A national civil-protection agency needs a folding 9-inch long-range FPV quadcopter for mountain rescue and fire teams. A team carries it on foot, unfolds it, and sends it along a valley or ridge while the pilot watches live video. Sometimes it also carries an action camera or a small drop load. It is bought by framework tender for several years, so teams must be able to replace damaged parts with ordinary hand tools.

The agency's depots already hold these items, and the aircraft must accept them:

- six-cell packs with XT60 plugs, strapped on top
- 19 mm wide FPV cameras with M2 side screws
- circuit boards on a 30.5 mm square of M3 holes
- video transmitters on a 20 mm square of M2 holes
- 5.8 GHz antennas with SMA thread (1/4-36)
- action cameras that need a three-prong base: prongs 3 mm thick and 15 mm round, gaps 3.2 mm, M5 bolt

Flights are in dry weather.

| Need | Target or limit |
|---|---|
| Yearly volume | 500 |
| Supply | 22.2 V |
| Load strapped on top | 2.4 kg, of which the pack is 0.9 kg |
| Thrust with full load | at least twice the weight |
| Mass without pack | 800 g at most |
| Distance on one pack, no other load | 15 km |
| Pilot's view free of propellers | 110° across |
| Pilot's camera tilt | 15° down to 35° up |
| Folded, propellers and video antenna off | within 480 × 185 × 70 mm |
| Folding with propellers on | wanted for short carries |
| From case to ready, one person | 10 minutes |
| Air temperature | up to 40 °C |

# The design

Positions are in millimetres: x runs to the tail, y sideways from the centre line.

## Lifting 2.4 kg on four 9-inch discs

1. **Thrust.** With about 0.9 kg of aircraft, the full load makes 3.3 kg, or 32 N. Each rotor hovers at 8 N and must reach 16 N. At 14,000 rpm a three-blade 9 × 5 propeller with a thrust coefficient of 0.143 gives 0.143 × 1.225 × 233² × 0.2286⁴ = 26 N. At 15,500 rpm that becomes 32 N, which is the load case for the arms.

2. **Motor.** I expect 0.38 N m at 26 N, so 16 N takes about 0.23 N m. A direct-drive outrunner with a 28 × 12 stator, wound for 900 rpm/V, gives 0.3 N m lasting and 0.55 N m peak. Full throttle, at about 0.47 N m, is for seconds only. A reducer would add parts with nothing to gain at this speed.

## Keeping the discs off the body and out of the picture

3. **Rotor positions.** The blades turn level with the top plate, so the discs must stay beside it. A plain square with 10 mm between discs has a 239 mm pitch. Its discs would come within 5 mm of the centre line and cut into a body 35 mm wide. I therefore spread the rotors to 300 mm in front and 281 mm behind. The discs then clear the top plate by about 19 and 15 mm, and each other by 10 mm.

4. **View.** Front rotors abreast of the lens would leave 2 × (90° − asin(114/150)) = 81°. I set them about 50 mm behind the lens, which opens the view to at least 120° at any tilt.

5. **Camera.** Two 6 mm aluminium cheeks hold the camera between the decks and also serve as the front posts. Silicone inserts cushion it, and two M2 screws with wave washers clamp the tilt by friction. It moves from 20° down to 42° up.

## Folding without a latch in the thrust path

6. **Direction of fold.** An arm that folds downward needs a latch against 32 N × 163.5 mm = 5.2 N m. Across a 6 mm deep arm that is about 870 N. Instead the arms swing flat, with their roots between belly plate and deck, so the plates take the thrust moment. The front arms fold forward through 74.5° and the rear arms backward through 46.5°.

7. **Pivot, stop and lock.** Each arm turns on a 4 mm shoulder screw. Its shoulder ends 1 mm below the deck's top, so the lock nut can set the friction. PET shims, 0.5 mm thick, take the wear. A block between each pair of roots has flat faces for both ends of travel. An M3 screw 15 mm inboard of the pivot locks the arm open. Peak motor torque loads it with 0.55 / 0.015 = 37 N.

8. **Arm section.** The arms are 7075-T6, 14 × 6 mm, with an 8 × 5 mm channel underneath. This weighs 0.124 g/mm, against 0.134 g/mm for solid carbon laminate of the same outline. The channel saves about 50 g over four arms. On the rear arm, full thrust makes 32 × 137.5 / 43.3 mm³ = 102 MPa where the channel begins, about a fifth of yield.

## Heat, boards and wires in a 24 mm gap

9. **Deck.** The four bridges of the speed controller lose about 4 × 28² × 0.0024 = 7.5 W in conduction at 28 A a motor, and perhaps 11 W with switching. Two soft pads, 685 mm² together and 3.5 mm thick at 6 W/m K, pass this into the deck with a rise of about 9 K. That is why the deck is 6061-T6: carbon would be lighter but conducts poorly through its thickness.

10. **Height.** The board screws end 22 mm above the deck, which sets the 24 mm gap. The top plate is 2 mm phenolic laminate. The load's centre lies 5 mm from the middle standoffs, which take most of it. Its standoff screws are countersunk to let the pack lie flat. Four silicone strips, 1.5 mm thick, keep the pack from sliding on the laminate. They begin 10 and 12 mm from those standoffs, so the plate carries the load to them in bending. Two 20 mm hook-and-loop straps, 2 mm thick and not in the model yet, come with the aircraft and pass under the plate: one between the stack screws, where 24 mm is free, and one over the transmitter, where the battery leads leave 3 mm of height.

11. **Wires.** Three 2.2 mm leads run along each arm under a cover and loop over the pivot. A wire clamp 6.5 mm inboard keeps the fold's movement off the solder joints. Plugs differ in pin count by voltage, so none fits a socket that would harm it.

12. **Tail.** One printed holder grips the tail standoffs and carries the SMA socket, satellite module and T antenna. The video antenna leans back 26° and passes between the rear discs.

## Making 500 a year

- **Plates, arms, stop blocks:** routed from sheet, which needs no dies and suits outlines with open corners. Pivot holes are reamed.
- **Motor base, bell, flux ring, shaft, spacer, standoffs:** turned. Base and bell are then milled, and the shaft is hardened and ground.
- **Camera cheeks:** milled, with an easy radius at the rear corner for the roughing cutter.
- **Propellers (1,000 of each hand, PA6-GF30) and arm guards (2,000, TPU):** injection-moulded, with 1° draft on hubs and walls.
- **Tail holder and action-camera base:** printed in PA12, as their undercuts would need complex moulds.
- **Stack cover:** laser-cut and bent. **Lead covers:** sawn from PVC profile. **Shims and thermal pads:** die-cut.
- **Cheek inserts:** moulded silicone.
- **Circuit boards:** multilayer FR4.
- **Bought:** wound stators, magnets, 685 bearings, camera, radio units, antennas, plugs, grip strips, straps and fasteners.

## Assembly and service

1. Press the nuts into the deck; fit the stack screws and standoffs.
2. Add the doweled stop blocks and belly plate, leaving the block screws a turn slack.
3. Build and balance the motors; mount them on the arms.
4. Slide in the arms; fit pivots, clamps and nuts; tighten the blocks and fit the lock screws.
5. Fit thermal pads, speed controller, flight controller and cover, then transmitter, receiver and nose.
6. Slide on the tail holder; close with the top plate, its plug and grip strips; add the action-camera base.
7. Fit the video antenna, then the propellers last.

To change a bare arm, unscrew its motor, peel off the lead cover, slacken the block screws a turn and take out the pivot and lock screws. A new motor's three leads must be soldered. Holes in the belly plate let a 2 mm key reach the stack screws.

## Check against the brief

- **Volume, 500:** not costed; the processes above suit it.
- **22.2 V and depot parts:** met at the mounting faces: XT60 plug, 19 mm between the camera inserts with M2 screws, M3 on 30.5 mm, M2 on 20 mm, 1/4-36 SMA, and 3 mm prongs, 15 mm round, with 3.2 mm gaps and an M5 bolt. A full pack's 25.2 V is below the capacitors' 35 V. Other boards may need their own cables, for which the agency must give the pin-outs.
- **2.4 kg load:** to be tested. Thrust is sufficient by calculation, but the top plate and the straps need a load test. Before that, the plate's stress at full thrust, when the load presses with about 4 × 23.5 = 94 N, has to be worked out. The model has no release for a drop load; the agency must be asked whether it brings its own.
- **Twice the weight:** to be tested; 4 × 32 / 32 gives about 4.
- **800 g:** missed. Body 313, arms with stators 346, rotors 224 and camera 9 make about 890 g before cables and straps. The aluminium plates are part of the price. By calculation thrust is twice what is needed, so shorter motors, thinner plates and lighter arms must save the 90 g and the weight of cables, plugs and straps; masses, torque, heat and stiffness have to be worked out.
- **15 km:** to be tested. At 1.8 kg I expect about 220 W; 108 Wh usable at 12 m/s gives about 21 km.
- **View, 110°:** met, at least 120°.
- **Tilt:** met, 20° down to 42° up.
- **Folded size:** met, 431 × 165 × 61 mm; the T antenna sets the width.
- **Folding with propellers on:** missed. The blades of a pair meet after 58° in front and 34° behind; beyond that they are eased past each other or removed. Two-blade propellers, which can be parked side by side if splayed a few degrees to clear the top plate, must replace the three-blade ones; their thrust on the shorter motors and their clearances have to be worked out.
- **10 minutes:** to be tested. Four lock screws must be taken out and refitted, and they can be lost. An arm flown without its screw could swing in and bring the aircraft down, so the handbook has the screws put back into their nuts after folding, spares kept in the case, and all four checked before each flight. Captive screws must replace them, with a hold that doesn't wear as their nylon patches do; the design is still to be worked out.
- **40 °C:** to be tested, with the speed controller and motors at their lasting load, and with the video transmitter on while the aircraft stands on the ground.
- **Repair with hand tools:** missed for motors and speed controller, whose leads are soldered; arms, guards and propellers need only keys and spanners. The motor leads need plugs on the arms, between lead cover and motor, which cost some weight. A front arm has only 25 mm free there, and the plugs must bear 45 A for seconds, clear the bell and, with the arm folded, the deck, and not let two phases be swapped, which would turn the propeller backward. Their type, hold and place have to be worked out. Spare speed controllers are supplied with the XT60 plug and the leads, with their halves of these plugs, soldered on.

Other weak spots: there is no fuse, and neither motors nor boards are sealed against rain. Rotor thrust reaches the lower bearing through an O-ring, whose wear needs watching and whose set under 32 N in a hot motor must be calculated before release. A short could set the pack alight, but a fuse that opens in flight drops the aircraft, so such aircraft fly without one. Instead, the handbook has the first power after each repair or crash go through a current limiter. That doesn't cover a short in flight, which stays open: whether to fly without a fuse is a question for the agency, whose answer isn't in yet. The model that follows doesn't have the weight savings, the motor plugs, the captive lock screws or the two-blade propellers yet, and the first three hold up its release.

design.py (build123d, millimetres) builds the pieces and their assembly, and ends with product, the parts list, where each made piece names the folder of its shop programs. Its other words: bodies: what moves as one, the first standing still; joins: how the copies of a body hold; joints: a tree, each at 0 in the pose drawn; stops: copies that meet at the end of a range; cables: drawn only; order: each copy with the way it comes from, and how far; show: about six seconds of the product at work; yearly: how many are made in a year; spec: the ratings, loads, sizes and flows of such a product; drives: what moves each axis; tools: tool points with their payload; balances: it walks, flies, swims or balances; tolerances: datums, sizes and fits that matter, by piece. Part 1 of 2:

FILE: design.py
"""Folding 9-inch long-range FPV quadcopter. +x runs to the tail, +y is the aircraft's right."""
from functools import cache
from math import atan, cos, pi, radians, sin, tan

from build123d import *


BASE = (Align.CENTER, Align.CENTER, Align.MIN)
TOP = (Align.CENTER, Align.CENTER, Align.MAX)
SIDES = (1, -1)

# ---- Layers of the frame, from the floor up
PIVOT_HEAD = 2
BELLY_T, SHIM_T, ARM_T, DECK_T, DECK_GAP, TOP_T = 3, 0.5, 6, 3, 24, 2
ROOT_GAP = ARM_T + 2 * SHIM_T
Z_BELLY = PIVOT_HEAD
Z_ARM = Z_BELLY + BELLY_T + SHIM_T
Z_DECK = Z_ARM + ARM_T + SHIM_T
Z_BAY = Z_DECK + DECK_T
Z_TOP = Z_BAY + DECK_GAP
Z_ROOF = Z_TOP + TOP_T

# ---- Holes
M2_CLEAR, M3_CLEAR, M5_CLEAR = 2.4, 3.4, 5.3
M2_SINK, M3_SINK = 4.5, 6.72  # ISO 10642 heads
LEAD_IN = 0.3
KEY_HOLE = 4  # lets a 2 mm key through the belly plate to the stack screws
PRESS_NUT_HOLE, PRESS_NUT_H, PRESS_NUT_SHANK = 4.2, 1.5, 2
PRESS_NUT_KNURL = 0.08

# ---- Arms and folds
PIVOT_Y, PIVOT_D, PIVOT_PLAY = 22, 4, 0.04  # the play comes off the shoulder screw
FRONT_PIVOT_X, FRONT_ANGLE, FRONT_LENGTH = -22.5, 105.5, 133
REAR_PIVOT_X, REAR_ANGLE, REAR_LENGTH = 68, 46.5, 163.5
FRONT_FOLD, REAR_FOLD = 180 - FRONT_ANGLE, REAR_ANGLE
ARM_W, ROOT_W, ROOT_TAIL, ROOT_END, ROOT_BLEND = 14, 16, 13, 13, 7
LOCK_REACH, LOCK_HOLE = 15, 3.2  # lock screw inboard of the pivot
FRONT_BLOCK_END, FRONT_BLOCK_SCREW = 16, (10, 8)  # stop blocks between the roots, from the pivots toward the fold
REAR_BLOCK_END, REAR_BLOCK_SCREW, BLOCK_R = 13, (5, 7.5), 1
DOWEL_D, DOWEL_L, DOWEL_FIT = 3, 12, 0.03  # tight in its stop block and free in both plates
CHANNEL_W, CHANNEL_DEEP, CHANNEL_FROM, CHANNEL_SHORT = 8, 5, 22, 14  # in the arm's underside
SHIM_W, SHIM_HOLE = 12, 4.4
PAD = [(-23, ARM_W / 2), (-14, 8.2), (-8, 11.4), (0, 10), (8, 11.4), (21, 3.5)]  # half outline about the motor
PAD_R, PAD_HOLE = 3, 8
MOTOR_PCD = 19  # standard 19 mm motor pattern, 4 x M3
HEAD_BORE, HEAD_DEEP = 6.2, 1.5  # the motor screws' heads bear on the arm itself
GUARD_T, GUARD_WALL, GUARD_FROM = 1.2, 1.2, 10
STUD_X, STUD_D, STUD_L, STUD_PRESS = 15, 3, 4, 0.1  # holds the guard
COVER_L, COVER_W, COVER_H, COVER_WALL, COVER_FROM = 72, 8.6, 3.6, 0.8, 19
LEAD_D, LEAD_PITCH, LEAD_UP, CORE_WIRE = 2.2, 2.3, 3, 0.8
CLAMP_T, CLAMP_W, CLAMP_REACH, CLAMP_UP = 0.5, 3, 6.5, 7.5  # holds the motor leads inboard of the pivot

# ---- Plates: half outlines (x, y) from nose to tail
NOSE_HALF, WAIST_HALF = 17.3, 20
WINGS = [(-29, 28), (-18, 30.5), (-8, WAIST_HALF), (56, WAIST_HALF), (64, 28), (71, 28), (78, 22)]
DECK = [(-105, 7), (-113, 11), (-119, 13.5), (-113, NOSE_HALF), (-36, NOSE_HALF), *WINGS, (85, 14.5), (94, 14.5), (101, 16.3), (143, 16.3), (148, 13)]
BELLY = [(-55, 10), (-53, 17), *WINGS, (81.5, 14)]
TOP_PLATE = [(-98, 8), (-100, 12), (-98, NOSE_HALF), (-90, NOSE_HALF), (-85, 15.2), (-66, 15.2), (-62, NOSE_HALF), (-54, NOSE_HALF),
             (-50, 15.2), (42, 15.2), (47, 16.6), (53, 16.6), (59, 12.3), (112, 12.3), (124, 16.3), (144, 16.3), (148.5, 12)]
PLATE_R, WINDOW_R = 2, 1.5
VTX_X = 89
VTX_SHIFT, VTX_PITCH = 5.5, 20  # standard 20 mm pattern, set back clear of the belly plate
TOP_WINDOW = (86.5, 35, 12.5)  # middle, length, width
DECK_WINDOWS = [(-72, 56, 18), (14, 52, 11), (VTX_X + VTX_SHIFT, 28, 12)]
DECK_RECESSES, RECESS_DEEP = [(124.5, 0, 28, 26), *[(-76, s * 13.2, 26, 5) for s in SIDES]], 1.8  # x, y, length, width, in the underside
BELLY_WINDOW, BELLY_NOSE_WINDOW = (19, 62, 22), (-46, 0, 12, 29)
TAIL_NOTCH_X, TAIL_NOTCH_D = 151, 16
CHEEK_Y, CHEEK_SCREWS_X = 13.5, (-94, -58)
STANDOFF_Y, MID_X, TAIL_X, STANDOFF_D, STANDOFF_THREAD = 11.5, 50, 143, 6, 8
PLUG_X, PLUG_L, PLUG_W, PLUG_SCREW_Y, PLUG_PITCH = 131, 15.6, 8.2, 11.5, 7.2  # XT60 panel plug
GRIP_X, GRIP_Y, GRIP_L, GRIP_W, GRIP_T = (20, 82), 9.3, 40, 5, 1.5  # strips under the pack, clear of the window and the standoff screws

# ---- Nose
CHEEK_T = 6
CHEEK = [(-114, 0), (-115.5, 3), (-108.5, 21), (-103, DECK_GAP), (-43, DECK_GAP), (-52, 14), (-52, 0)]  # (x, height)
CHEEK_SLOTS = [(-80.5, 12.5, 12), (-73.5, 14, 10.5), (-66.5, 15.5, 9)]  # x, height, length
SLOT_W, SLOT_ANGLE, CHEEK_R, CHEEK_THREAD = 2.4, 70, 1.6, 7
CHEEK_THROAT_R = 10  # the rear edge's corner takes the roughing cutter
SEAM, SEAM_W, SEAM_DEEP = [(-108.5, 5), (-103.5, 19), (-87, 19)], 1.5, 0.6  # the groove round the insert
CAMERA_X, CAMERA_UP, CAMERA_W, CAMERA_TILT = -95, 11.5, 19, 15  # 19 mm micro camera
INSERT_L, INSERT_H, INSERT_DEEP, INSERT_RIM, INSERT_SEAT, WAVE_T = 21, 11.5, 4.5, 1.2, 2.5, 0.5
INSERT_FLANGE = CHEEK_Y - CHEEK_T / 2 - CAMERA_W / 2
MOUNT_T, MOUNT_FOOT = 3, 7.6
PRONG_X, PRONG_UP, PRONG_D, PRONG_T, PRONG_GAP = -75.5, 12, 15, 3, 3.2  # action-camera three-prong standard
PRONG_FROM, PRONG_TO, RIB_T, RIB_PITCH = -93, -61, 1.6, 6
M5_FLATS, M5_THIN, NUT_FLOOR, NUT_PRESS = 8, 2.7, 0.3, 0.1  # the prongs' nut is drawn into its hexagon, and stays there
PRONG_HALF = 1.5 * PRONG_T + PRONG_GAP

# ---- Electronics
STACK_X, STACK_PITCH = 10, 30.5  # standard 30.5 mm stack
BOARD_T, BOARD_HOLE, BOARD_R, NUT_H, THIN_NUT_H = 1.6, 4, 2, 2.4, 1.5
GROMMET_D, GROMMET_LONG, GROMMET_SHORT, GROMMET_SQUEEZE = 6.4, 3.5, 2, 0.4
ESC_FRONT, ESC_REAR, ESC_W, FC_W = -21, 34, 42, 37  # about the middle of the stack
PHASE_PITCH, PHASE_Y, PHASE_HOLE, SOLDER_D, SOLDER_H = 3.9, 19, 1.6, 3, 2.6
FET_PITCH, FET_Y, CORNER_FET = 5.8, 13.8, (16.4, 8.9)  # 5 x 6 transistors, six pairs a side
GAP_PAD = [(-19.5, 6), (19.5, 6), (19.5, 11.6), (11.5, 11.6), (11.5, 17), (-11.5, 17), (-11.5, 11.6), (-19.5, 11.6)]  # under them
GAP_PAD_R = 1
BATTERY_PAD_X, BATTERY_PAD_Y, BATTERY_HOLE = 30, 5, 3.4
CAP_X, CAP_Y, CAP_D, CAP_H, CAP_PITCH, CAP_HOLE = 28, 16.5, 10, 16, 5, 1
Z_ESC = Z_BAY + THIN_NUT_H + GROMMET_SHORT
Z_FC = Z_ESC + BOARD_T + GROMMET_LONG + GROMMET_SHORT
Z_LID = Z_FC + BOARD_T + GROMMET_LONG - GROMMET_SQUEEZE + NUT_H
LID_T, LID_BEND, LID_L, SKIRT_L, SKIRT_H = 0.8, 0.8, 38, 23, 8.5
LID_SLIDE = 0.6  # the cover goes on so far to the left, and is then pushed over the USB socket
USB_X, USB_W, USB_H, USB_R, USB_UP, USB_PROUD = -3, 9.6, 3.8, 0.8, 1.65, 1.2  # USB Type-C: the mouth lies 0.4 behind the skirt's face, and 0.45 is allowed
USB_DOWN = Z_LID - Z_FC - BOARD_T - USB_UP
HARNESS_Y, CAMERA_PLUG_Y, REAR_PLUG_Y = -4, 6.5, 8.3  # JST SH sockets of the flight controller
VTX_L, VTX_W, VTX_SPACER, VTX_BOARD, VTX_H = 38, 29, 4.5, 1.5, 7
RECEIVER_X, RECEIVER_L, RECEIVER_W, RECEIVER_H = 122, 18, 12, 3.5

# ---- Tail
ANTENNA_X, ANTENNA_Z, ANTENNA_LEAN, ANTENNA_L = 149.5, 37, 26, 191  # the SMA socket's seat
SHELF_T, SHELF_D, SMA_D, SMA_FLATS, SMA_NUT = 2.5, 13, 6.35, 8, 2  # SMA, 1/4-36
SLEEVE_D, HOLDER_WEB, HOLDER_PLAY = 9.2, 3, 0.3
SLEEVE_GRIP, SLEEVE_SLIT, SLEEVE_NIP = 0.1, 1, 0.04  # slit sleeves grip the standoffs, and the top plate nips them
DIPOLE_X, DIPOLE_Z, DIPOLE_SPAN, DIPOLE_HUB = 151.5, 18.5, 165, 4
CLIP_SPAN, CLIP_JAW = 32, 5  # a pair of jaws at each end of the saddle
DIPOLE_STEM = 6  # lies in the clip's notch, and keeps the antenna from sliding
GPS_X, GPS_Z, GPS_SLOPE, GPS_W, GPS_PLUG_Y, TRAY_WALL = 166, 23.5, 25, 18, 4.8, 1.5
TRAY_W, TRAY_DEEP, TRAY_R = GPS_W + 0.4 + 2 * TRAY_WALL, 4.5, 2.5
TRAY_RIB_END = 6  # two ribs take the tray's front corners and run on under its floor, to so far behind its middle

# ---- Motor, 28 x 12 outrunner; heights from the top of the arm
FOOT_D, FOOT_T, FOOT_NOTCH, FOOT_CORE, FOOT_BEVEL = 26, 4, 7.6, 16, 1
TUBE_D, TUBE_BORE, SEAT_D, EDGE = 13, 9.6, 14.6, 0.3
BEARING_BORE, BEARING_D, BEARING_W, LOW_BEARING = 5, 11, 5, 1  # 685ZZ
BEARING_SEAT = BEARING_D - 0.01  # a light press fit
STATOR_D, STATOR_H, STATOR_Z, SLOTS, TOOTH_W, YOKE_D, END_TURN = 28, 12, 6.2, 12, 2.4, 16.4, 1.9
TUBE_TOP = STATOR_Z + STATOR_H
BELL_D, RING_BORE, RING_FROM, RING_TO = 34, 31.2, 4.8, 20.8  # the ring's 1.4 mm wall carries the magnets' flux at under 1.7 T
POLES, MAGNET_BORE, MAGNET_ARC, BOND = 14, 28.6, 19, 0.03
COMB_W, COMB_H = 1.6, 1.5  # teeth on the bell's spigot space the magnets
COLLAR_D, SPACER_BORE, SPACER_PLAY = 6.8, 5.1, 0.1
SPACER_L = TUBE_TOP - LOW_BEARING - 2 * BEARING_W - SPACER_PLAY
BELL_FROM, BELL_RIM, BELL_CROWN, PROP_SEAT = 21.5, 21.4, 24.3, 25.5
SPIGOT_FROM, SPIGOT_BORE, DISH_Z, CROWN_D, BOSS_D = 18.3, 29.4, 20.5, 22, 13
OVAL_R, OVAL_L, OVAL_W, OVAL_BEVEL_Z, OVAL_BEVEL = 12.4, 10.5, 3.4, 22.1, 30
VENT_IN, VENT_OUT, VENT_ARC, VENT_R = 7.8, 14.2, 50, 1.6
SHAFT_FROM, SHAFT_THREAD, SHAFT_TO, SHAFT_TAP, SHAFT_PLAY, SHAFT_PRESS = 0.2, 30.5, 41, 7, 0.01, 0.03
CENTRE_D = 2  # centre hole in the shaft's end

# ---- Propeller, 9 x 5; rows: radius, leading edge, trailing edge, height of the chord's middle, thickness
BLADES, HUB_D, HUB_H, PROP_BORE, BLADE_EDGE, CAMBER, DRAFT = 3, 14, 7, 5.1, 0.8, 0.035, 1
PROP_PITCH = 127  # what this motor bears on six cells
STEEPEST, ROOT_TWIST = 32, 2.5  # the root turns out of the hub by so many degrees a mm, up to the steepest angle
POCKET_D, POCKET_DEEP = 2, 5.5  # pockets in the hub's underside, between the roots
BLADE = [(4, 5, -5, 3.2, 5.4), (11, 5.7, -6, 3.2, 4.7), (18, 8.7, -9.4, 2.9, 3.6), (25, 11, -12.1, 2.6, 2.9),
         (33, 11.3, -12.6, 2.5, 2.5), (45, 11.1, -12, 2.3, 2.2), (58, 10.4, -11, 2.1, 2), (70, 9.3, -9.7, 1.8, 1.8),
         (82, 8, -8.3, 1.4, 1.6), (92, 6.7, -7.1, 1, 1.5), (100, 5.5, -6.2, 0.7, 1.3), (105, 4.1, -5.9, 0.4, 1.2),
         (110, 1.3, -6, 0.1, 1.1), (114, -1.6, -6.5, -0.2, 1)]

# ---- The four arms: name, side, pivot x, angle, length, fold, propeller's hand (1: anticlockwise), angle of a blade
ARMS = [("front right", 1, FRONT_PIVOT_X, FRONT_ANGLE, FRONT_LENGTH, FRONT_FOLD, -1, 162),
        ("front left", -1, FRONT_PIVOT_X, FRONT_ANGLE, FRONT_LENGTH, FRONT_FOLD, 1, 196),
        ("rear right", 1, REAR_PIVOT_X, REAR_ANGLE, REAR_LENGTH, -REAR_FOLD, 1, 156),
        ("rear left", -1, REAR_PIVOT_X, REAR_ANGLE, REAR_LENGTH, -REAR_FOLD, -1, 194)]


def square(pitch, x=0):
    return [(x + i * pitch / 2, j * pitch / 2) for i in (-1, 1) for j in SIDES]


PIVOTS = [(x, s * PIVOT_Y) for _, s, x, *_ in ARMS]
LOCKS = [(x - LOCK_REACH * cos(radians(a)), s * (PIVOT_Y - LOCK_REACH * sin(radians(a)))) for _, s, x, a, *_ in ARMS]
BLOCK_SCREWS = [(x, s * y) for x, y in ((FRONT_PIVOT_X - FRONT_BLOCK_SCREW[0], FRONT_BLOCK_SCREW[1]),
                                        (REAR_PIVOT_X + REAR_BLOCK_SCREW[0], REAR_BLOCK_SCREW[1])) for s in SIDES]
DOWELS = [(x, 0) for x, _ in BLOCK_SCREWS[::2]]
CHEEK_SCREWS = [(x, s * CHEEK_Y) for x in CHEEK_SCREWS_X for s in SIDES]
STANDOFFS = [(x, s * STANDOFF_Y) for x in (MID_X, TAIL_X) for s in SIDES]
PLUG_SCREWS = [(PLUG_X, s * PLUG_SCREW_Y) for s in SIDES]
GRIP_STRIPS = [(x, s * GRIP_Y) for x in GRIP_X for s in SIDES]
STACK, VTX_HOLES, VTX_SCREWS = square(STACK_PITCH, STACK_X), square(VTX_PITCH, VTX_SHIFT), square(VTX_PITCH, VTX_X + VTX_SHIFT)
MOTOR_SCREWS = square(MOTOR_PCD * cos(radians(45)))
PHASE_PADS = [((k - 2.5) * PHASE_PITCH, s * PHASE_Y) for s in SIDES for k in range(6)]
BATTERY_PADS = [(BATTERY_PAD_X, s * BATTERY_PAD_Y) for s in SIDES]
CAP_LEADS = [(CAP_X + i * CAP_PITCH / 2, s * CAP_Y) for s in SIDES for i in (-1, 1)]
ANTENNA_SEAT = Location((ANTENNA_X, 0, ANTENNA_Z), (0, ANTENNA_LEAN, 0))
GPS_SEAT = Location((GPS_X, 0, GPS_Z), (0, GPS_SLOPE, 0))
HOLDER_SEAT = Location((TAIL_X, 0, Z_BAY))


# ================================================================ Sketches
def rounded(points, radius):
    with BuildSketch(mode=Mode.PRIVATE) as shape:
        Polygon(*points, align=None)
        fillet(shape.vertices(), radius)
    return shape.sketch


def symmetric(half, radius):
    return rounded([(x, -y) for x, y in half] + [(x, y) for x, y in half[::-1] if y], radius)


def lozenge(x, length, width, radius=WINDOW_R):
    """A long hexagon with pointed ends."""
    end, side = length / 2, length / 2 - 0.4 * width
    return symmetric([(x - end, 0), (x - side, width / 2), (x + side, width / 2), (x + end, 0)], radius)


def recess(x, y, length, width):
    with BuildSketch(mode=Mode.PRIVATE) as shape:
        with Locations((x, y)):
            RectangleRounded(length, width, PLATE_R)
    return shape.sketch


def pad_outline(grow=0.0):
    with BuildSketch(mode=Mode.PRIVATE) as shape:
        add(symmetric(PAD, PAD_R))
        if grow:
            offset(amount=grow)
    return shape.sketch


def channel(length):
    with BuildSketch(mode=Mode.PRIVATE) as shape:
        with Locations(((CHANNEL_FROM + length - CHANNEL_SHORT) / 2, 0)):
            SlotOverall(length - CHANNEL_SHORT - CHANNEL_FROM, CHANNEL_W)
    return shape.sketch


# ================================================================ Frame
def from_below(places):
    return [Location((x, y, 0), (180, 0, 0)) for x, y in places]


def make_belly_plate():
    with BuildPart() as plate:
        extrude(symmetric(BELLY, PLATE_R), BELLY_T)
        for window in (lozenge(*BELLY_WINDOW, PLATE_R), recess(*BELLY_NOSE_WINDOW)):
            extrude(window, BELLY_T, mode=Mode.SUBTRACT)
        with Locations(*from_below(PIVOTS)):
            CounterSinkHole(PIVOT_D / 2, PIVOT_D / 2 + LEAD_IN, counter_sink_angle=90)
        with Locations(*LOCKS, *BLOCK_SCREWS):
            Hole(M3_CLEAR / 2)
        with Locations(*DOWELS):
            Hole((DOWEL_D + DOWEL_FIT) / 2)
        with Locations(*STACK):
            Hole(KEY_HOLE / 2)
    return plate.part


def make_deck():
    """Every screw from below is countersunk, so that the arms swing under it."""
    with BuildPart() as plate:
        extrude(symmetric(DECK, PLATE_R), DECK_T)
        for window in DECK_WINDOWS:
            extrude(lozenge(*window, PLATE_R), DECK_T, mode=Mode.SUBTRACT)
        for place in DECK_RECESSES:
            extrude(recess(*place), RECESS_DEEP, mode=Mode.SUBTRACT)
        with Locations(*from_below(PIVOTS)):
            CounterSinkHole(PIVOT_D / 2, PIVOT_D / 2 + LEAD_IN, counter_sink_angle=90)
        with Locations(*LOCKS, *BLOCK_SCREWS):
            Hole(PRESS_NUT_HOLE / 2)
        with Locations(*DOWELS):
            Hole((DOWEL_D + DOWEL_FIT) / 2)
        with Locations(*from_below(CHEEK_SCREWS + STANDOFFS + STACK)):
            CounterSinkHole(M3_CLEAR / 2, M3_SINK / 2, counter_sink_angle=90)
        with Locations(*from_below(VTX_SCREWS)):
            CounterSinkHole(M2_CLEAR / 2, M2_SINK / 2, counter_sink_angle=90)
    return plate.part


def make_top_plate():
    with BuildPart() as plate:
        with BuildSketch() as outline:
            add(symmetric(TOP_PLATE, PLATE_R))
            with Locations((TAIL_NOTCH_X, 0)):
                Circle(TAIL_NOTCH_D / 2, mode=Mode.SUBTRACT)
            fillet([v for v in outline.vertices() if v.X > TAIL_X and 1 < abs(v.Y) < TAIL_NOTCH_D / 2], 1)
            add(lozenge(*TOP_WINDOW), mode=Mode.SUBTRACT)
            with Locations((PLUG_X, 0)):
                RectangleRounded(PLUG_W + 0.4, PLUG_L + 0.4, WINDOW_R, mode=Mode.SUBTRACT)
        extrude(amount=TOP_T)
        with Locations(*CHEEK_SCREWS):
            Hole(M3_CLEAR / 2)
        with Locations(*[(x, y, TOP_T) for x, y in STANDOFFS]):
            CounterSinkHole(M3_CLEAR / 2, M3_SINK / 2, counter_sink_angle=90)
        with Locations(*[(x, y, TOP_T) for x, y in PLUG_SCREWS]):
            CounterSinkHole(M2_CLEAR / 2, M2_SINK / 2, counter_sink_angle=90)
    return plate.part


def arm(length):
    """The pivot is the origin; left and right arms are alike."""
    half = [(-ROOT_TAIL, ROOT_W / 2), (ROOT_END, ROOT_W / 2), (ROOT_END + ROOT_BLEND, ARM_W / 2), *[(length + x, y) for x, y in PAD]]
    with BuildPart() as part:
        with BuildSketch() as outline:
            Polygon(*[(x, -y) for x, y in half], *half[::-1], align=None)
            fillet([v for v in outline.vertices() if v.X > 0], PAD_R)
            with Locations((-ROOT_TAIL, 0)):
                Circle(ROOT_W / 2)
        extrude(amount=ARM_T)
        extrude(channel(length), CHANNEL_DEEP, mode=Mode.SUBTRACT)
        for x, d in ((0, PIVOT_D), (-LOCK_REACH, LOCK_HOLE)):
            with Locations(*from_below([(x, 0)])):
                CounterSinkHole(d / 2, d / 2 + LEAD_IN, counter_sink_angle=90)
        with Locations((length, 0)):
            Hole(PAD_HOLE / 2)
            with Locations(*from_below(MOTOR_SCREWS)):
                CounterBoreHole(M3_CLEAR / 2, HEAD_BORE / 2, HEAD_DEEP)
            with Locations(*from_below([(STUD_X, 0)])):
                CounterSinkHole(STUD_D / 2, STUD_D / 2 + LEAD_IN, STUD_L + 0.5, counter_sink_angle=90)
    return part.part


def make_front_arm():
    return arm(FRONT_LENGTH)


def make_rear_arm():
    return arm(REAR_LENGTH)


def make_root_shim():
    with BuildPart() as shim:
        with BuildSketch():
            with Locations((-LOCK_REACH / 2, 0)):
                SlotCenterToCenter(LOCK_REACH, SHIM_W)
            with Locations((0, 0), (-LOCK_REACH, 0)):
                Circle(SHIM_HOLE / 2, mode=Mode.SUBTRACT)
        extrude(amount=SHIM_T)
    return shim.part


def stop_block(fold, end, screw):
    """Spaces belly plate and deck. The open roots lie on its slanted flanks and the folded ones on its sides; x runs from the pivots toward the fold."""
    half, a = ROOT_W / 2, radians(fold)
    flank = (half * sin(a) - ROOT_TAIL * cos(a), PIVOT_Y - ROOT_TAIL * sin(a) - half * cos(a))
    with BuildPart() as block:
        extrude(symmetric([flank, (half * tan(a / 2), PIVOT_Y - half), (end, PIVOT_Y - half)], BLOCK_R), ROOT_GAP)
        with Locations(*[(screw[0], s * screw[1]) for s in SIDES]):
            Hole(M3_CLEAR / 2)
        with Locations((screw[0], 0)):
            Hole((DOWEL_D - DOWEL_FIT) / 2)
    return block.part


def make_front_stop_block():
    return stop_block(FRONT_FOLD, FRONT_BLOCK_END, FRONT_BLOCK_SCREW)


def make_rear_stop_block():
    return stop_block(REAR_FOLD, REAR_BLOCK_END, REAR_BLOCK_SCREW)


def make_standoff():
    with BuildPart() as post:
        Cylinder(STANDOFF_D / 2, DECK_GAP, align=BASE)
        chamfer(post.edges().filter_by(GeomType.CIRCLE), EDGE)
        Hole(2.5 / 2)
        with Locations((0, 0, 0), (0, 0, DECK_GAP - STANDOFF_THREAD)):
            Cylinder(1.5, STANDOFF_THREAD, align=BASE, mode=Mode.SUBTRACT)
    return post.part


def make_arm_guard():
    """A cap on the arm's tip, beyond the motor screws; z = 0 is the arm's underside."""
    with BuildPart() as guard:
        with BuildSketch(Plane.XY.offset(-GUARD_T)):
            add(pad_outline(GUARD_WALL))
            split(bisect_by=Plane.YZ.offset(GUARD_FROM))
        extrude(amount=GUARD_T)
        with BuildSketch():
            add(pad_outline(GUARD_WALL))
            add(pad_outline(0.1), mode=Mode.SUBTRACT)
            split(bisect_by=Plane.YZ.offset(GUARD_FROM))
        extrude(amount=ARM_T - 0.5, taper=DRAFT)
        with Locations((STUD_X, 0)):
            Cylinder((STUD_D + STUD_PRESS) / 2, STUD_L, align=BASE)
    return guard.part


def cover_section():
    out, inner, roof = COVER_W / 2, COVER_W / 2 - COVER_WALL, COVER_H - COVER_WALL
    half = [(inner - 0.4, roof), (inner, roof - 0.4), (inner, 0), (out, 0), (out, COVER_H - 1), (out - 1, COVER_H)]
    return half + [(-y, z) for y, z in half[::-1]]


def make_lead_cover():
    with BuildPart() as cover:
        with BuildSketch(Plane.YZ):
            Polygon(*cover_section(), align=None)
        extrude(amount=COVER_L, dir=(1, 0, 0))
    return cover.part


# ================================================================ Nose
def make_camera_cheek():
    """Lies flat, with y up the aircraft; it also serves as the two front standoffs of its side."""
    with BuildPart() as cheek:
        with BuildSketch() as outline:
            Polygon(*CHEEK[::-1], align=None)
            fillet(outline.vertices().sort_by_distance(CHEEK[-2])[0], CHEEK_THROAT_R)
            fillet([v for v in outline.vertices() if (v.X, v.Y) in CHEEK], CHEEK_R)
            with Locations((0, CAMERA_UP)):
                add(lozenge(CAMERA_X, INSERT_L, INSERT_H, CHEEK_R), mode=Mode.SUBTRACT)
            for x, up, length in CHEEK_SLOTS:
                with Locations((x, up)):
                    SlotOverall(length, SLOT_W, rotation=SLOT_ANGLE, mode=Mode.SUBTRACT)
        extrude(amount=CHEEK_T / 2, both=True)
        with BuildSketch(Plane.XY.offset(CHEEK_T / 2 - SEAM_DEEP), Plane.XY.offset(-CHEEK_T / 2)):
            for start, end in zip(SEAM, SEAM[1:]):
                SlotCenterPoint((Vector(start) + Vector(end)) / 2, end, SEAM_W)
        extrude(amount=SEAM_DEEP, mode=Mode.SUBTRACT)
        for x in CHEEK_SCREWS_X:
            with Locations(Location((x, 0, 0), (-90, 0, 0)), Location((x, DECK_GAP, 0), (90, 0, 0))):
                Cylinder(1.5, CHEEK_THREAD, align=BASE, mode=Mode.SUBTRACT)
        with Locations(Location((CHEEK_SCREWS_X[1], 0, 0), (-90, 0, 0))):
            Cylinder(2.5 / 2, DECK_GAP, align=BASE, mode=Mode.SUBTRACT)
    return cheek.part


def make_cheek_insert():
    """z = 0 bears on the camera."""
    with BuildPart() as insert:
        with BuildSketch():
            add(lozenge(0, INSERT_L, INSERT_H, CHEEK_R))
            offset(amount=INSERT_RIM)
        extrude(amount=INSERT_FLANGE)
        extrude(lozenge(0, INSERT_L, INSERT_H, CHEEK_R), INSERT_FLANGE + INSERT_DEEP)
        with Locations((0, 0, INSERT_FLANGE + INSERT_DEEP)):
            CounterBoreHole(1.05, 2.7, INSERT_FLANGE + INSERT_DEEP - INSERT_SEAT)
    return insert.part


def make_action_camera_mount():
    front, rear = CHEEK_SCREWS_X
    with BuildPart() as mount:
        with BuildSketch() as foot:
            with Locations(((front + rear) / 2, 0)):
                Rectangle(rear - front, 2 * CHEEK_Y + 1)
            with Locations(*CHEEK_SCREWS):
                Circle(MOUNT_FOOT / 2)
            fillet([v for v in foot.vertices() if v.X in CHEEK_SCREWS_X or abs(v.Y) > CHEEK_Y + 0.1], 1.5)
        extrude(amount=MOUNT_T)
        with BuildSketch(Plane.XZ):
            with BuildLine():
                sole = Line((PRONG_FROM, MOUNT_T), (PRONG_TO, MOUNT_T))
                crown = CenterArc((PRONG_X, PRONG_UP), PRONG_D / 2, 25, 115)
                Line(sole @ 1, crown @ 0)
                Line(crown @ 1, sole @ 0)
            make_face()
        extrude(amount=PRONG_HALF, both=True)
        with Locations(Location((PRONG_X, PRONG_HALF, PRONG_UP), (-90, 0, 0))):
            Cone(PRONG_D / 2 - 0.3, PRONG_D / 2 - 1.2, NUT_FLOOR + M5_THIN, align=BASE)
        for k, high, thick in ((0, PRONG_UP - 4.8, 2 * RIB_PITCH), (-1, PRONG_UP + 1.5, RIB_T), (1, PRONG_UP + 1.5, RIB_T), (1.7, PRONG_UP - 4, RIB_T)):
            with BuildSketch(Plane.YZ.offset(PRONG_X + k * RIB_PITCH)):
                for s in SIDES:
                    Polygon(*[(s * PRONG_HALF, MOUNT_T), (s * CHEEK_Y, MOUNT_T), (s * PRONG_HALF, high)][::s], align=None)
            extrude(amount=thick / 2, both=True)
        with Locations(*[(PRONG_X, s * (PRONG_T + PRONG_GAP) / 2, MOUNT_T) for s in SIDES]):
            Box(rear - front + 8, PRONG_GAP, 2 * PRONG_D, align=BASE, mode=Mode.SUBTRACT)
        with Locations(Location((PRONG_X, 0, PRONG_UP), (90, 0, 0))):
            Hole(M5_CLEAR / 2)
        with BuildSketch(Plane.XZ.offset(-PRONG_HALF - NUT_FLOOR)):
            with Locations((PRONG_X, PRONG_UP)):
                RegularPolygon((M5_FLATS - NUT_PRESS) / 2, 6, major_radius=False)
        extrude(amount=-M5_THIN, mode=Mode.SUBTRACT)
        with Locations(*CHEEK_SCREWS):
            Hole(M3_CLEAR / 2)
    return mount.part


# ================================================================ Tail
def make_tail_holder():
    """Slides over the tail standoffs; carries the SMA socket, the satellite module and the T antenna."""
    antenna, tray = HOLDER_SEAT.inverse() * ANTENNA_SEAT, HOLDER_SEAT.inverse() * GPS_SEAT
    clip = (DIPOLE_X - TAIL_X, DIPOLE_Z - Z_BAY)
    high, rib_y = DECK_GAP + SLEEVE_NIP, GPS_W / 2 + 0.6
    rib_end = [(tray * Pos(x, 0, z)).position for x, z in ((TRAY_RIB_END, -TRAY_WALL / 2), (TRAY_R - TRAY_W / 2, TRAY_DEEP), (-TRAY_W / 2, TRAY_DEEP))]
    with BuildPart() as holder:
        with Locations(*[(0, s * STANDOFF_Y) for s in SIDES]):
            Cylinder(SLEEVE_D / 2, high, align=BASE)
        with Locations((HOLDER_WEB / 2, 0, 0)):
            Box(HOLDER_WEB, 2 * STANDOFF_Y, high - 1.5, align=BASE)
        for s in SIDES:
            with BuildSketch(Plane.XZ.offset(-s * rib_y)):
                Polygon((2, 8), *[(p.X, p.Z) for p in rib_end], (9, 17.5), (2, 21), align=None)
            extrude(amount=1.1, both=True)
        with Locations(antenna):
            Cylinder(SHELF_D / 2, SHELF_T, align=TOP)
            with Locations((-1.5, 0, 0)):
                Box(8, 2 * rib_y, SHELF_T + SMA_NUT, align=TOP)
        with BuildSketch(Plane(tray).offset(-TRAY_WALL)):
            RectangleRounded(TRAY_W, TRAY_W, TRAY_R)
        extrude(amount=TRAY_WALL + TRAY_DEEP)
        with BuildSketch(Plane.XZ):
            with Locations(clip):
                Circle(DIPOLE_HUB / 2 + 1.3)
            with Locations((clip[0] / 2 + 0.5, clip[1] + 1.6)):
                Rectangle(clip[0] - 1, 2.4)
        extrude(amount=CLIP_SPAN / 2, both=True)
        with BuildSketch(Plane.XZ):
            with Locations(clip):
                Circle(DIPOLE_HUB / 2 + 0.05)
                Polygon((-1.7, 0), (-1.7, -2), (-2.4, -3.5), (2.4, -3.5), (1.7, -2), (1.7, 0), align=None)
        extrude(amount=CLIP_SPAN / 2, both=True, mode=Mode.SUBTRACT)
        with Locations((clip[0], 0, clip[1])):
            Box(DIPOLE_HUB + 3, CLIP_SPAN - 2 * CLIP_JAW, DIPOLE_HUB, align=TOP, mode=Mode.SUBTRACT)
        with Locations((clip[0] - 6, 0, 0)):  # way of the T antenna's feed line and of the pigtail
            Box(12, 5, 9, align=BASE, mode=Mode.SUBTRACT)
        with Locations(antenna):
            Cylinder(SMA_D / 2 + 0.15, 2 * SHELF_T + 2, mode=Mode.SUBTRACT)
            Cylinder(SHELF_D / 2 + 0.3, 8, align=BASE, mode=Mode.SUBTRACT)
            with Locations((0, 0, -SHELF_T)):  # keeps the socket's hexagon from turning
                Box(12, SMA_FLATS + HOLDER_PLAY, SMA_NUT, align=TOP, mode=Mode.SUBTRACT)
            with Locations((0, 0, -SHELF_T - SMA_NUT)):
                Box(10, 11, 11.5, align=TOP, mode=Mode.SUBTRACT)
        with Locations(tray):
            Box(GPS_W + 0.4, GPS_W + 0.4, 6, align=BASE, mode=Mode.SUBTRACT)
            with Locations((-GPS_W / 2, GPS_PLUG_Y, 0.4)):  # way of the module's cable
                Box(5, 5, 6, align=BASE, mode=Mode.SUBTRACT)
        with Locations((HOLDER_WEB / 2, 0, 8)):
            Box(HOLDER_WEB + 1, 13, 8, align=BASE, mode=Mode.SUBTRACT)
        with Locations(*from_below([(0, s * STANDOFF_Y) for s in SIDES])):
            CounterSinkHole((STANDOFF_D - SLEEVE_GRIP) / 2, STANDOFF_D / 2 + LEAD_IN, counter_sink_angle=90)
            Box(SLEEVE_D, SLEEVE_SLIT, high, align=(Align.MAX, Align.CENTER, Align.MAX), mode=Mode.SUBTRACT)
        split(bisect_by=Plane.XY.offset(high), keep=Keep.BOTTOM)
    return holder.part


# ================================================================ Motor
def turned(profile):
    """A half section of (radius, height) points, to revolve about z."""
    with BuildSketch(Plane.XZ, mode=Mode.PRIVATE) as section:
        Polygon(*profile, align=None)
    return section.sketch


def make_motor_base():
    seat, tube, low, high = BEARING_SEAT / 2, TUBE_D / 2, LOW_BEARING + BEARING_W, TUBE_TOP - BEARING_W
    with BuildPart() as base:
        revolve(turned([(seat + EDGE, 0), (FOOT_D / 2, 0), (FOOT_D / 2, FOOT_T - FOOT_BEVEL), (FOOT_D / 2 - FOOT_BEVEL, FOOT_T), (SEAT_D / 2, FOOT_T),
                        (SEAT_D / 2, STATOR_Z), (tube, STATOR_Z), (tube, TUBE_TOP - EDGE), (tube - EDGE, TUBE_TOP), (seat + EDGE, TUBE_TOP),
                        (seat, TUBE_TOP - EDGE), (seat, high), (TUBE_BORE / 2, high), (TUBE_BORE / 2, low), (seat, low), (seat, EDGE)]), Axis.Z)
        with BuildSketch():
            with PolarLocations(FOOT_CORE / 2 + FOOT_NOTCH, 4):
                SlotOverall(2 * FOOT_NOTCH, FOOT_NOTCH)
        extrude(amount=FOOT_T, mode=Mode.SUBTRACT)
        with Locations(*MOTOR_SCREWS):
            Hole(1.5)
    return base.part


def bell_windows():
    with BuildSketch(mode=Mode.PRIVATE) as vent:
        Circle(VENT_OUT)
        Circle(VENT_IN, mode=Mode.SUBTRACT)
        reach = 2 * VENT_OUT
        Polygon((0, 0), (reach, -reach * tan(radians(VENT_ARC / 2))), (reach, reach * tan(radians(VENT_ARC / 2))), align=None, mode=Mode.INTERSECT)
        fillet(vent.vertices(), VENT_R)
    with BuildSketch(mode=Mode.PRIVATE) as windows:
        with PolarLocations(0, 3):
            add(vent.sketch)
        with PolarLocations(OVAL_R, 3, start_angle=60):
            SlotOverall(OVAL_L, OVAL_W, rotation=90)
    return windows.sketch


def make_bell():
    bore, spigot, tips = BEARING_BORE / 2, RING_BORE / 2 - BOND, SPIGOT_FROM - COMB_H
    with BuildPart() as bell:
        revolve(turned([(bore + EDGE, BELL_FROM), (CROWN_D / 2, BELL_FROM), (SPIGOT_BORE / 2, DISH_Z),
                        (SPIGOT_BORE / 2, tips), (spigot - EDGE, tips), (spigot, tips + EDGE),
                        (spigot, RING_TO), (BELL_D / 2, RING_TO), (BELL_D / 2, BELL_RIM), (CROWN_D / 2, BELL_CROWN),
                        (BOSS_D / 2 + 0.6, BELL_CROWN), (BOSS_D / 2, PROP_SEAT), (bore, PROP_SEAT), (bore, BELL_FROM + EDGE)]), Axis.Z)
        with BuildSketch(Plane.XY.offset(tips)):
            Circle(BELL_D / 2)
            with PolarLocations(spigot, POLES):
                Rectangle(4, COMB_W, mode=Mode.SUBTRACT)
        extrude(amount=COMB_H, mode=Mode.SUBTRACT)
        extrude(bell_windows(), PROP_SEAT, mode=Mode.SUBTRACT)
        with BuildSketch(Plane.XY.offset(OVAL_BEVEL_Z)):
            with PolarLocations(OVAL_R, 3, start_angle=60):
                SlotOverall(OVAL_L, OVAL_W, rotation=90)
        extrude(amount=3, taper=-OVAL_BEVEL, mode=Mode.SUBTRACT)
    return bell.part


def make_flux_ring():
    with BuildPart() as ring:
        with Locations((0, 0, RING_FROM)):
            Cylinder(BELL_D / 2, RING_TO - RING_FROM, align=BASE)
        Hole(RING_BORE / 2)
    return ring.part


def make_bearing_spacer():
    with BuildPart() as sleeve:
        Cylinder(COLLAR_D / 2, SPACER_L, align=BASE)
        Hole(SPACER_BORE / 2)
    return sleeve.part


def make_motor_shaft():
    journal, seat, r = (BEARING_BORE - SHAFT_PLAY) / 2, (BEARING_BORE + SHAFT_PRESS) / 2, BEARING_BORE / 2
    with BuildPart() as shaft:
        revolve(turned([(0, SHAFT_FROM), (journal - EDGE, SHAFT_FROM), (journal, SHAFT_FROM + EDGE), (journal, TUBE_TOP), (COLLAR_D / 2, TUBE_TOP),
                        (COLLAR_D / 2, BELL_FROM), (seat, BELL_FROM), (seat, PROP_SEAT - 1), (r, PROP_SEAT - 0.5), (r, SHAFT_TO - 0.6),
                        (r - 0.6, SHAFT_TO), (CENTRE_D / 2, SHAFT_TO), (0, SHAFT_TO - CENTRE_D / 2)]), Axis.Z)
        with Locations((0, 0, SHAFT_FROM)):
            Cylinder(1.5, SHAFT_TAP, align=BASE, mode=Mode.SUBTRACT)
            Cylinder(2.5 / 2, SHAFT_TAP + 2, align=BASE, mode=Mode.SUBTRACT)
    return shaft.part


def make_stator_core():
    with BuildPart() as core:
        with BuildSketch(Plane.XY.offset(STATOR_Z)):
            Circle(STATOR_D / 2)
            Circle(STATOR_D / 2 - 0.9, mode=Mode.SUBTRACT)
            with PolarLocations(STATOR_D / 2, SLOTS, start_angle=180 / SLOTS):
                Rectangle(4, 1.6, mode=Mode.SUBTRACT)
            with PolarLocations(STATOR_D / 2 - 3.5, SLOTS):
                Rectangle(6, TOOTH_W)
            Circle(YOKE_D / 2)
            Circle(TUBE_D / 2 + BOND, mode=Mode.SUBTRACT)
        extrude(amount=STATOR_H)
    return core.part


def make_stator_winding():
    inner, outer = YOKE_D / 2 + 0.1, STATOR_D / 2 - 1.4
    with BuildPart() as coil:
        for r, wide in ((inner, 4.2), (outer, 6.2)):
            with BuildSketch(Plane.YZ.offset(r)):
                with Locations((0, STATOR_Z + STATOR_H / 2)):
                    RectangleRounded(wide, STATOR_H + 2 * END_TURN, END_TURN)
        loft()
        with Locations((0, 0, STATOR_Z)):
            Box(STATOR_D, TOOTH_W, STATOR_H, align=BASE, mode=Mode.SUBTRACT)
    with BuildPart() as winding:
        with PolarLocations(0, SLOTS):
            add(coil.part)
        with BuildSketch(Plane.XY.offset(STATOR_Z - 1.3)):  # the wires from coil to coil
            Circle(inner + 1)
            Circle(inner - 0.4, mode=Mode.SUBTRACT)
        extrude(amount=1)
    return winding.part


def make_magnet():
    with BuildPart() as magnet:
        revolve(turned([(MAGNET_BORE / 2, STATOR_Z), (RING_BORE / 2 - BOND, STATOR_Z), (RING_BORE / 2 - BOND, TUBE_TOP), (MAGNET_BORE / 2, TUBE_TOP)]),
                Axis.Z, MAGNET_ARC)
    return magnet.part


# ================================================================ Propellers
def blade_line(row):
    """Leading edge, middle and trailing edge of a row's mean line, as (y, z)."""
    radius, lead, trail, height, _ = row
    angle = min(atan(PROP_PITCH / (2 * pi * radius)), radians(STEEPEST), radians(ROOT_TWIST * radius))
    rise = (lead - trail) / 2 * tan(angle)
    return (lead, height + rise), ((lead + trail) / 2, height + CAMBER * (lead - trail)), (trail, height - rise)


@cache
def propeller():
    """Turns anticlockwise; z = 0 lies on the bell."""
    with BuildPart() as blade:
        for row in BLADE:
            line, thick = blade_line(row), (BLADE_EDGE, row[4], BLADE_EDGE)
            with BuildSketch(Plane.YZ.offset(row[0])):
                with BuildLine():
                    back = ThreePointArc(*[(y, z + t / 2) for (y, z), t in zip(line, thick)])
                    face = ThreePointArc(*[(y, z - t / 2) for (y, z), t in zip(line, thick)][::-1])
                    Line(back @ 1, face @ 0)
                    Line(face @ 1, back @ 0)
                make_face()
        loft()
    with BuildPart() as prop:
        Cone(HUB_D / 2, HUB_D / 2 - HUB_H * tan(radians(DRAFT)), HUB_H, align=BASE)
        with PolarLocations(0, BLADES):
            add(blade.part)
        Hole(PROP_BORE / 2)
        with PolarLocations((HUB_D + PROP_BORE) / 4, BLADES, start_angle=180 / BLADES):
            Cone(POCKET_D / 2, POCKET_D / 2 - POCKET_DEEP * tan(radians(DRAFT)), POCKET_DEEP, align=BASE, mode=Mode.SUBTRACT)
    return prop.part


def make_propeller_ccw():
    return propeller()


def make_propeller_cw():
    with BuildPart() as prop:
        add(propeller())
        mirror(about=Plane.XZ, mode=Mode.REPLACE)
    return prop.part


# ================================================================ Stack
def make_speed_controller():
    with BuildPart() as board:
        with BuildSketch():
            with Locations(((ESC_FRONT + ESC_REAR) / 2, 0)):
                RectangleRounded(ESC_REAR - ESC_FRONT, ESC_W, BOARD_R)
        extrude(amount=BOARD_T)
        for places, d in ((square(STACK_PITCH), BOARD_HOLE), (PHASE_PADS, PHASE_HOLE), (BATTERY_PADS, BATTERY_HOLE), (CAP_LEADS, CAP_HOLE)):
            with Locations(*places):
                Hole(d / 2)
    return board.part


def make_thermal_pad():
    """Soft gap filler, 6 W/m K: the low transistors sink into it, and it leads the bridges' heat to the deck."""
    with BuildPart() as pad:
        extrude(rounded(GAP_PAD, GAP_PAD_R), Z_ESC - Z_BAY)
    return pad.part


def make_flight_controller():
    with BuildPart() as board:
        with BuildSketch():
            RectangleRounded(FC_W, FC_W, BOARD_R)
        extrude(amount=BOARD_T)
        with Locations(*square(STACK_PITCH)):
            Hole(BOARD_HOLE / 2)
    return board.part


def make_stack_cover():
    """Sheet with two skirts; z = 0 is the underside of its top."""
    inner = FC_W / 2 + LID_BEND
    with BuildPart() as lid:
        with BuildSketch(Plane.YZ):
            with Locations((0, LID_T - SKIRT_H)):
                RectangleRounded(2 * (inner + LID_T), 2 * SKIRT_H, LID_BEND + LID_T)
                RectangleRounded(2 * inner, 2 * (SKIRT_H - LID_T), LID_BEND, mode=Mode.SUBTRACT)
                Rectangle(4 * inner, 2 * SKIRT_H, align=(Align.CENTER, Align.MAX), mode=Mode.SUBTRACT)
        extrude(amount=SKIRT_L / 2, both=True)
        with BuildSketch():
            RectangleRounded(LID_L, FC_W, BOARD_R)
        extrude(amount=LID_T)
        with BuildSketch():
            with Locations(*[(x, y + LID_SLIDE / 2) for x, y in square(STACK_PITCH)]):
                SlotCenterToCenter(LID_SLIDE, M3_CLEAR, rotation=90)
        extrude(amount=LID_T, mode=Mode.SUBTRACT)
        with BuildSketch(Plane.XZ.offset(FC_W / 2)):
            with Locations((USB_X, -USB_DOWN)):
                RectangleRounded(USB_W, USB_H, USB_R)
        extrude(amount=LID_BEND + LID_T, mode=Mode.SUBTRACT)
    return lid.part


# ================================================================ Bought parts
def hexagon(flats):
    with BuildSketch(mode=Mode.PRIVATE) as shape:
        RegularPolygon(flats / 2, 6, major_radius=False)
    return shape.sketch


def ring(outside, bore, height, z=0):
    with BuildPart() as part:
        with Locations((0, 0, z)):
            Cylinder(outside / 2, height, align=BASE)
        Hole(bore / 2)
    return part.part


def screw(d, length, head, key, socket):
    """head: its outline (radius, height) from the shank to the top; socket: depth of the hexagon."""
    top = head[-1][1]
    with BuildPart() as part:
        revolve(turned([(0, -length), (d / 2 - 0.3, -length), (d / 2, 0.3 - length), *head, (0, top)]), Axis.Z)
        extrude(Pos(0, 0, top) * hexagon(key), -socket, mode=Mode.SUBTRACT)
    return part.part


def button_screw(length):
    return screw(3, length, [(1.5, 0), (2.85, 0), (2.85, 0.25), (2.6, 0.7), (2, 1.25), (1.25, 1.65)], 2, 1.1)


def sunk_screw(d, length):
    r = {2: M2_SINK, 3: M3_SINK}[d] / 2
    return screw(d, length, [(d / 2, d / 2 - r), (r, 0)], {2: 1.3, 3: 2}[d], 0.4 * d)


def cap_screw(d, length):
    r, key = {2: (1.9, 1.5), 5: (4.25, 4)}[d]
    return screw(d, length, [(d / 2, 0), (r, 0), (r, 0.9 * d), (r - 0.1 * d, d)], key, d / 2)


def make_pivot_screw():
    shoulder = (PIVOT_D - PIVOT_PLAY) / 2
    return screw(3, 18, [(1.5, -12), (shoulder - LEAD_IN, -12), (shoulder, LEAD_IN - 12), (shoulder, 0), (4, 0), (4, PIVOT_HEAD - 0.4), (3.6, PIVOT_HEAD)], 2.5, 1.6)

def nut(d, flats, height, collar=0.0):
    with BuildPart() as part:
        extrude(hexagon(flats), height)
        if collar:
            with Locations((0, 0, height)):
                Cone(0.47 * flats, 0.4 * flats, collar, align=BASE)
        Hole(d / 2)
    return part.part


def make_press_nut():
    with BuildPart() as part:
        Cylinder(6.3 / 2, PRESS_NUT_H, align=BASE)
        Cylinder((PRESS_NUT_HOLE + PRESS_NUT_KNURL) / 2, PRESS_NUT_SHANK, align=TOP)
        chamfer(part.edges().group_by(Axis.Z)[0], LEAD_IN)
        Hole(1.5)
    return part.part


def make_dowel():
    with BuildPart() as part:
        Cylinder(DOWEL_D / 2, DOWEL_L, align=BASE)
        chamfer(part.edges().filter_by(GeomType.CIRCLE), LEAD_IN)
    return part.part


def make_lead_clamp():
    """Its eye is the pivot nut's washer, and its tail is bent round the three leads."""
    wide, high = 3 * LEAD_PITCH + 0.1, LEAD_PITCH
    with BuildPart() as clamp:
        Cylinder(3.5, CLAMP_T, align=BASE)
        Box(CLAMP_REACH, CLAMP_W, CLAMP_T, align=(Align.MAX, Align.CENTER, Align.MIN))
        Hole(3.2 / 2)
        with Locations((-CLAMP_REACH, 0, 0)):
            Box(CLAMP_T, CLAMP_W, CLAMP_UP - high / 2, align=BASE)
        with BuildSketch(Plane.YZ.offset(-CLAMP_REACH)):
            with Locations((0, CLAMP_UP)):
                SlotOverall(wide + 2 * CLAMP_T, high + 2 * CLAMP_T)
                SlotOverall(wide, high, mode=Mode.SUBTRACT)
        extrude(amount=CLAMP_W / 2, both=True)
    return clamp.part


def make_o_ring():
    with BuildPart() as part:
        Torus(3, 0.5)
    return part.part


def make_grommet():
    """The board lies on z = 0, the short end below it."""
    with BuildPart() as part:
        revolve(turned([(1.5, -GROMMET_SHORT), (GROMMET_D / 2, -GROMMET_SHORT), (GROMMET_D / 2, 0), (BOARD_HOLE / 2, 0), (BOARD_HOLE / 2, BOARD_T),
                        (GROMMET_D / 2, BOARD_T), (GROMMET_D / 2, BOARD_T + GROMMET_LONG), (1.5, BOARD_T + GROMMET_LONG)]), Axis.Z)
    return part.part


def make_solder_joint():
    with BuildPart() as part:
        Cylinder(SOLDER_D / 2, SOLDER_H, align=BASE)
        fillet(part.edges().group_by(Axis.Z)[-1], 0.45 * SOLDER_D)
    return part.part


def make_capacitor():
    with BuildPart() as part:
        Cylinder(CAP_D / 2, CAP_H, align=BASE)
        fillet(part.edges().filter_by(GeomType.CIRCLE), 0.8)
        with Locations((0, 0, 2.4)):
            Torus(CAP_D / 2 + 0.4, 0.9, mode=Mode.SUBTRACT)
        with Locations((0, 0, CAP_H)):
            Cylinder(CAP_D / 2 - 1.5, 0.2, align=TOP, mode=Mode.SUBTRACT)
        with Locations((-CAP_PITCH / 2, 0), (CAP_PITCH / 2, 0)):
            Cylinder(0.4, BOARD_T + 0.6, align=TOP)
    return part.part


def make_camera():
    """Looks along -x; the origin lies on the tilt axis."""
    with BuildPart() as camera:
        with BuildSketch(Plane.YZ.offset(-4)):
            RectangleRounded(CAMERA_W, CAMERA_W, 2)
        extrude(amount=9)
        with Locations(Rot(0, -90, 0)):
            Cylinder(6, 10, align=BASE)
            with Locations((0, 0, 9)):
                Cylinder(7.2, 6, align=BASE)
            with Locations((0, 0, 4.6), (0, 0, 6.6)):  # the lens's lock rings
                Cylinder(6.8, 1.2, align=BASE)
            with Locations((0, 0, 15)):
                Cone(3, 6, 1.2, align=TOP, mode=Mode.SUBTRACT)
        with Locations(*[Location((0, s * CAMERA_W / 2, 0), (s * 90, 0, 0)) for s in SIDES]):
            Cylinder(1, 4, align=BASE, mode=Mode.SUBTRACT)
    return camera.part


def make_camera_lens():
    with BuildPart() as lens:
        with Locations(Location((-13.8, 0, 0), (0, -90, 0))):
            Cylinder(2.9, 0.9, align=BASE)
        fillet(lens.edges().filter_by(GeomType.CIRCLE).sort_by(Axis.X)[0], 0.8)
    return lens.part


def make_transmitter_board():
    with BuildPart() as board:
        with BuildSketch():
            RectangleRounded(VTX_L, VTX_W, 2)
        extrude(amount=VTX_BOARD)
        with Locations(*VTX_HOLES):
            Hole(M2_CLEAR / 2)
    return board.part


def make_transmitter_heat_sink():
    with BuildPart() as sink:
        with BuildSketch():
            RectangleRounded(VTX_L, VTX_W, 2)
        extrude(amount=VTX_H)
        chamfer(sink.edges().group_by(Axis.Z)[-1], 0.6)
        with Locations((0, 0, VTX_H)):
            with GridLocations(0, 2.8, 1, 9):
                Box(VTX_L, 1.4, 2, align=TOP, mode=Mode.SUBTRACT)
        with Locations(*VTX_HOLES):
            Cylinder(1, 4.2, align=BASE, mode=Mode.SUBTRACT)
    return sink.part


def slab(length, width, height, radius, z=0):
    with BuildPart() as part:
        with BuildSketch(Plane.XY.offset(z)):
            RectangleRounded(length, width, radius)
        extrude(amount=height)
    return part.part


def make_battery_plug():
    """XT60 panel plug; z = 0 is the top plate's underside."""
    with BuildPart() as plug:
        add(slab(PLUG_W, PLUG_L, 9 + TOP_T, WINDOW_R, -9))
        add(slab(PLUG_W - 1, 2 * PLUG_SCREW_Y + 5, 4, 3, -4))
        add(slab(PLUG_W - 1.8, PLUG_L - 1.8, 8, 1.2, TOP_T - 8), mode=Mode.SUBTRACT)
        with Locations(*[(0, s * PLUG_SCREW_Y) for s in SIDES]):
            Hole(1)
        with Locations(*[(0, s * PLUG_PITCH / 2) for s in SIDES]):
            Hole(3.5 / 2)
    return plug.part


def make_plug_pin():
    with BuildPart() as pin:
        with Locations((0, 0, TOP_T - 0.5)):
            Cylinder(3.5 / 2, 15, align=TOP)
        fillet(pin.edges().filter_by(GeomType.CIRCLE).sort_by(Axis.Z)[-1], 0.8)
    return pin.part


def make_sma_socket():
    """Bulkhead socket of the pigtail; z = 0 is the top of the shelf."""
    with BuildPart() as socket:
        extrude(Pos(0, 0, -SHELF_T) * hexagon(SMA_FLATS), -SMA_NUT)
        with Locations((0, 0, -SHELF_T)):
            Cylinder(SMA_D / 2, SHELF_T + 7, align=BASE)
            Cylinder(1.8, 6, align=TOP)
    return socket.part


def make_video_antenna():
    with BuildPart() as antenna:
        revolve(turned([(SMA_D / 2, 2.3), (5.7, 2.3), (6.5, 3.1), (6.5, 9), (5.5, 10), (2.7, 10), (2.7, 14), (3.1, 14), (3.1, 22), (2.2, 33),
                        (2.2, ANTENNA_L - 18), (0, ANTENNA_L - 18), (0, 7), (SMA_D / 2, 7)]), Axis.Z)
    return antenna.part


def make_antenna_cap():
    with BuildPart() as cap:
        with Locations((0, 0, ANTENNA_L)):
            Cylinder(8.5, 12.5, align=TOP)
            fillet(cap.edges().filter_by(GeomType.CIRCLE), 1.2)
            Cylinder(2.7, 18, align=TOP)
        with Locations((0, 0, ANTENNA_L - 16)):
            Torus(2, 1.4)
    return cap.part


def make_dipole():
    """T antenna, along its own z."""
    with BuildPart() as dipole:
        Cylinder(1.1, DIPOLE_SPAN - 2)
        Cylinder(DIPOLE_HUB / 2, 42)
        with Locations(*[(0, 0, s * (DIPOLE_SPAN / 2 - 4.5)) for s in SIDES]):
            Cylinder(1.9, 9)
        fillet([e for e in dipole.edges().filter_by(GeomType.CIRCLE) if e.radius > 1.5], 0.6)
        with Locations(Rot(0, -90, 0)):
            Cylinder(DIPOLE_HUB / 2 - 0.2, DIPOLE_STEM, align=BASE)
    return dipole.part


# ================================================================ Places
ARM_SEATS = [Location((x, s * PIVOT_Y, Z_ARM), (0, 0, s * a)) for _, s, x, a, *_ in ARMS]
MOTOR_SEATS = [seat * Pos(row[4], 0, ARM_T) for seat, row in zip(ARM_SEATS, ARMS)]
ROTOR_SEATS = [Location(tuple(seat.position), (0, 0, row[7])) for seat, row in zip(MOTOR_SEATS, ARMS)]
CAMERA_SEAT = Location((CAMERA_X, 0, Z_BAY + CAMERA_UP), (0, CAMERA_TILT, 0))
TILT_SEATS = [CAMERA_SEAT * Location((0, s * (CAMERA_W / 2 + INSERT_SEAT), 0), (-s * 90, 0, 0)) for s in SIDES]
BEARING_Z = (LOW_BEARING, TUBE_TOP - BEARING_W)
Z_VTX = Z_BAY + VTX_SPACER
FLIP = Rot(180, 0, 0)


def at(places, z, turn=Rot()):
    return [Pos(x, y, z) * turn for x, y in places]


if __name__ == "__main__":
    front_arm, rear_arm, shim, clamp, standoff = make_front_arm(), make_rear_arm(), make_root_shim(), make_lead_clamp(), make_standoff()
    guard, cover, cheek, insert = make_arm_guard(), make_lead_cover(), make_camera_cheek(), make_cheek_insert()
    base, bell, flux_ring, shaft, sleeve = make_motor_base(), make_bell(), make_flux_ring(), make_motor_shaft(), make_bearing_spacer()
    core, winding, magnet, o_ring = make_stator_core(), make_stator_winding(), make_magnet(), make_o_ring()
    outer, inner = ring(BEARING_D, 7, BEARING_W), ring(6.9, BEARING_BORE, BEARING_W)
    prop_cw, prop_ccw, grommet, capacitor, pin = make_propeller_cw(), make_propeller_ccw(), make_grommet(), make_capacitor(), make_plug_pin()
    pivot, press_nut, spacer = make_pivot_screw(), make_press_nut(), ring(4, 2.2, VTX_SPACER)
    grip_strip = slab(GRIP_L, GRIP_W, GRIP_T, 1)
    wave_washer, m3_washer, m5_washer = ring(5, 2.2, WAVE_T), ring(7, 3.2, 0.5), ring(10, 5.3, 1)
    m3_nut, m3_lock_nut, m5_lock_nut = nut(3, 5.5, NUT_H), nut(3, 5.5, NUT_H, 1.6), nut(5, M5_FLATS, 4.7, 1.5)
    m3x6, m3x8, m3x10, m3x16 = button_screw(6), button_screw(8), button_screw(10), button_screw(16)
    dowel, thin_nut, thermal_pad, solder = make_dowel(), nut(3, 5.5, THIN_NUT_H), make_thermal_pad(), make_solder_joint()
    sunk3x8, sunk3x25, sunk2x6, sunk2x12, m2x6 = sunk_screw(3, 8), sunk_screw(3, 25), sunk_screw(2, 6), sunk_screw(2, 12), cap_screw(2, 6)
    assembly = Compound(children=[
        Pos(0, 0, Z_DECK) * make_deck(),  # Deck-1
        Pos(0, 0, Z_BELLY) * make_belly_plate(),  # Belly plate-1
        Pos(0, 0, Z_TOP) * make_top_plate(),  # Top plate-1
        *[place * press_nut for place in at(LOCKS + BLOCK_SCREWS, Z_BAY)],  # Press nut
        Location((FRONT_PIVOT_X, 0, Z_BELLY + BELLY_T), (0, 0, 180)) * make_front_stop_block(),  # Front stop block-1
        Pos(REAR_PIVOT_X, 0, Z_BELLY + BELLY_T) * make_rear_stop_block(),  # Rear stop block-1
        *[place * dowel for place in at(DOWELS, Z_ARM + (ARM_T - DOWEL_L) / 2)],  # Dowel
        *[place * m3x16 for place in at(BLOCK_SCREWS, Z_BELLY, FLIP)],  # Block screw
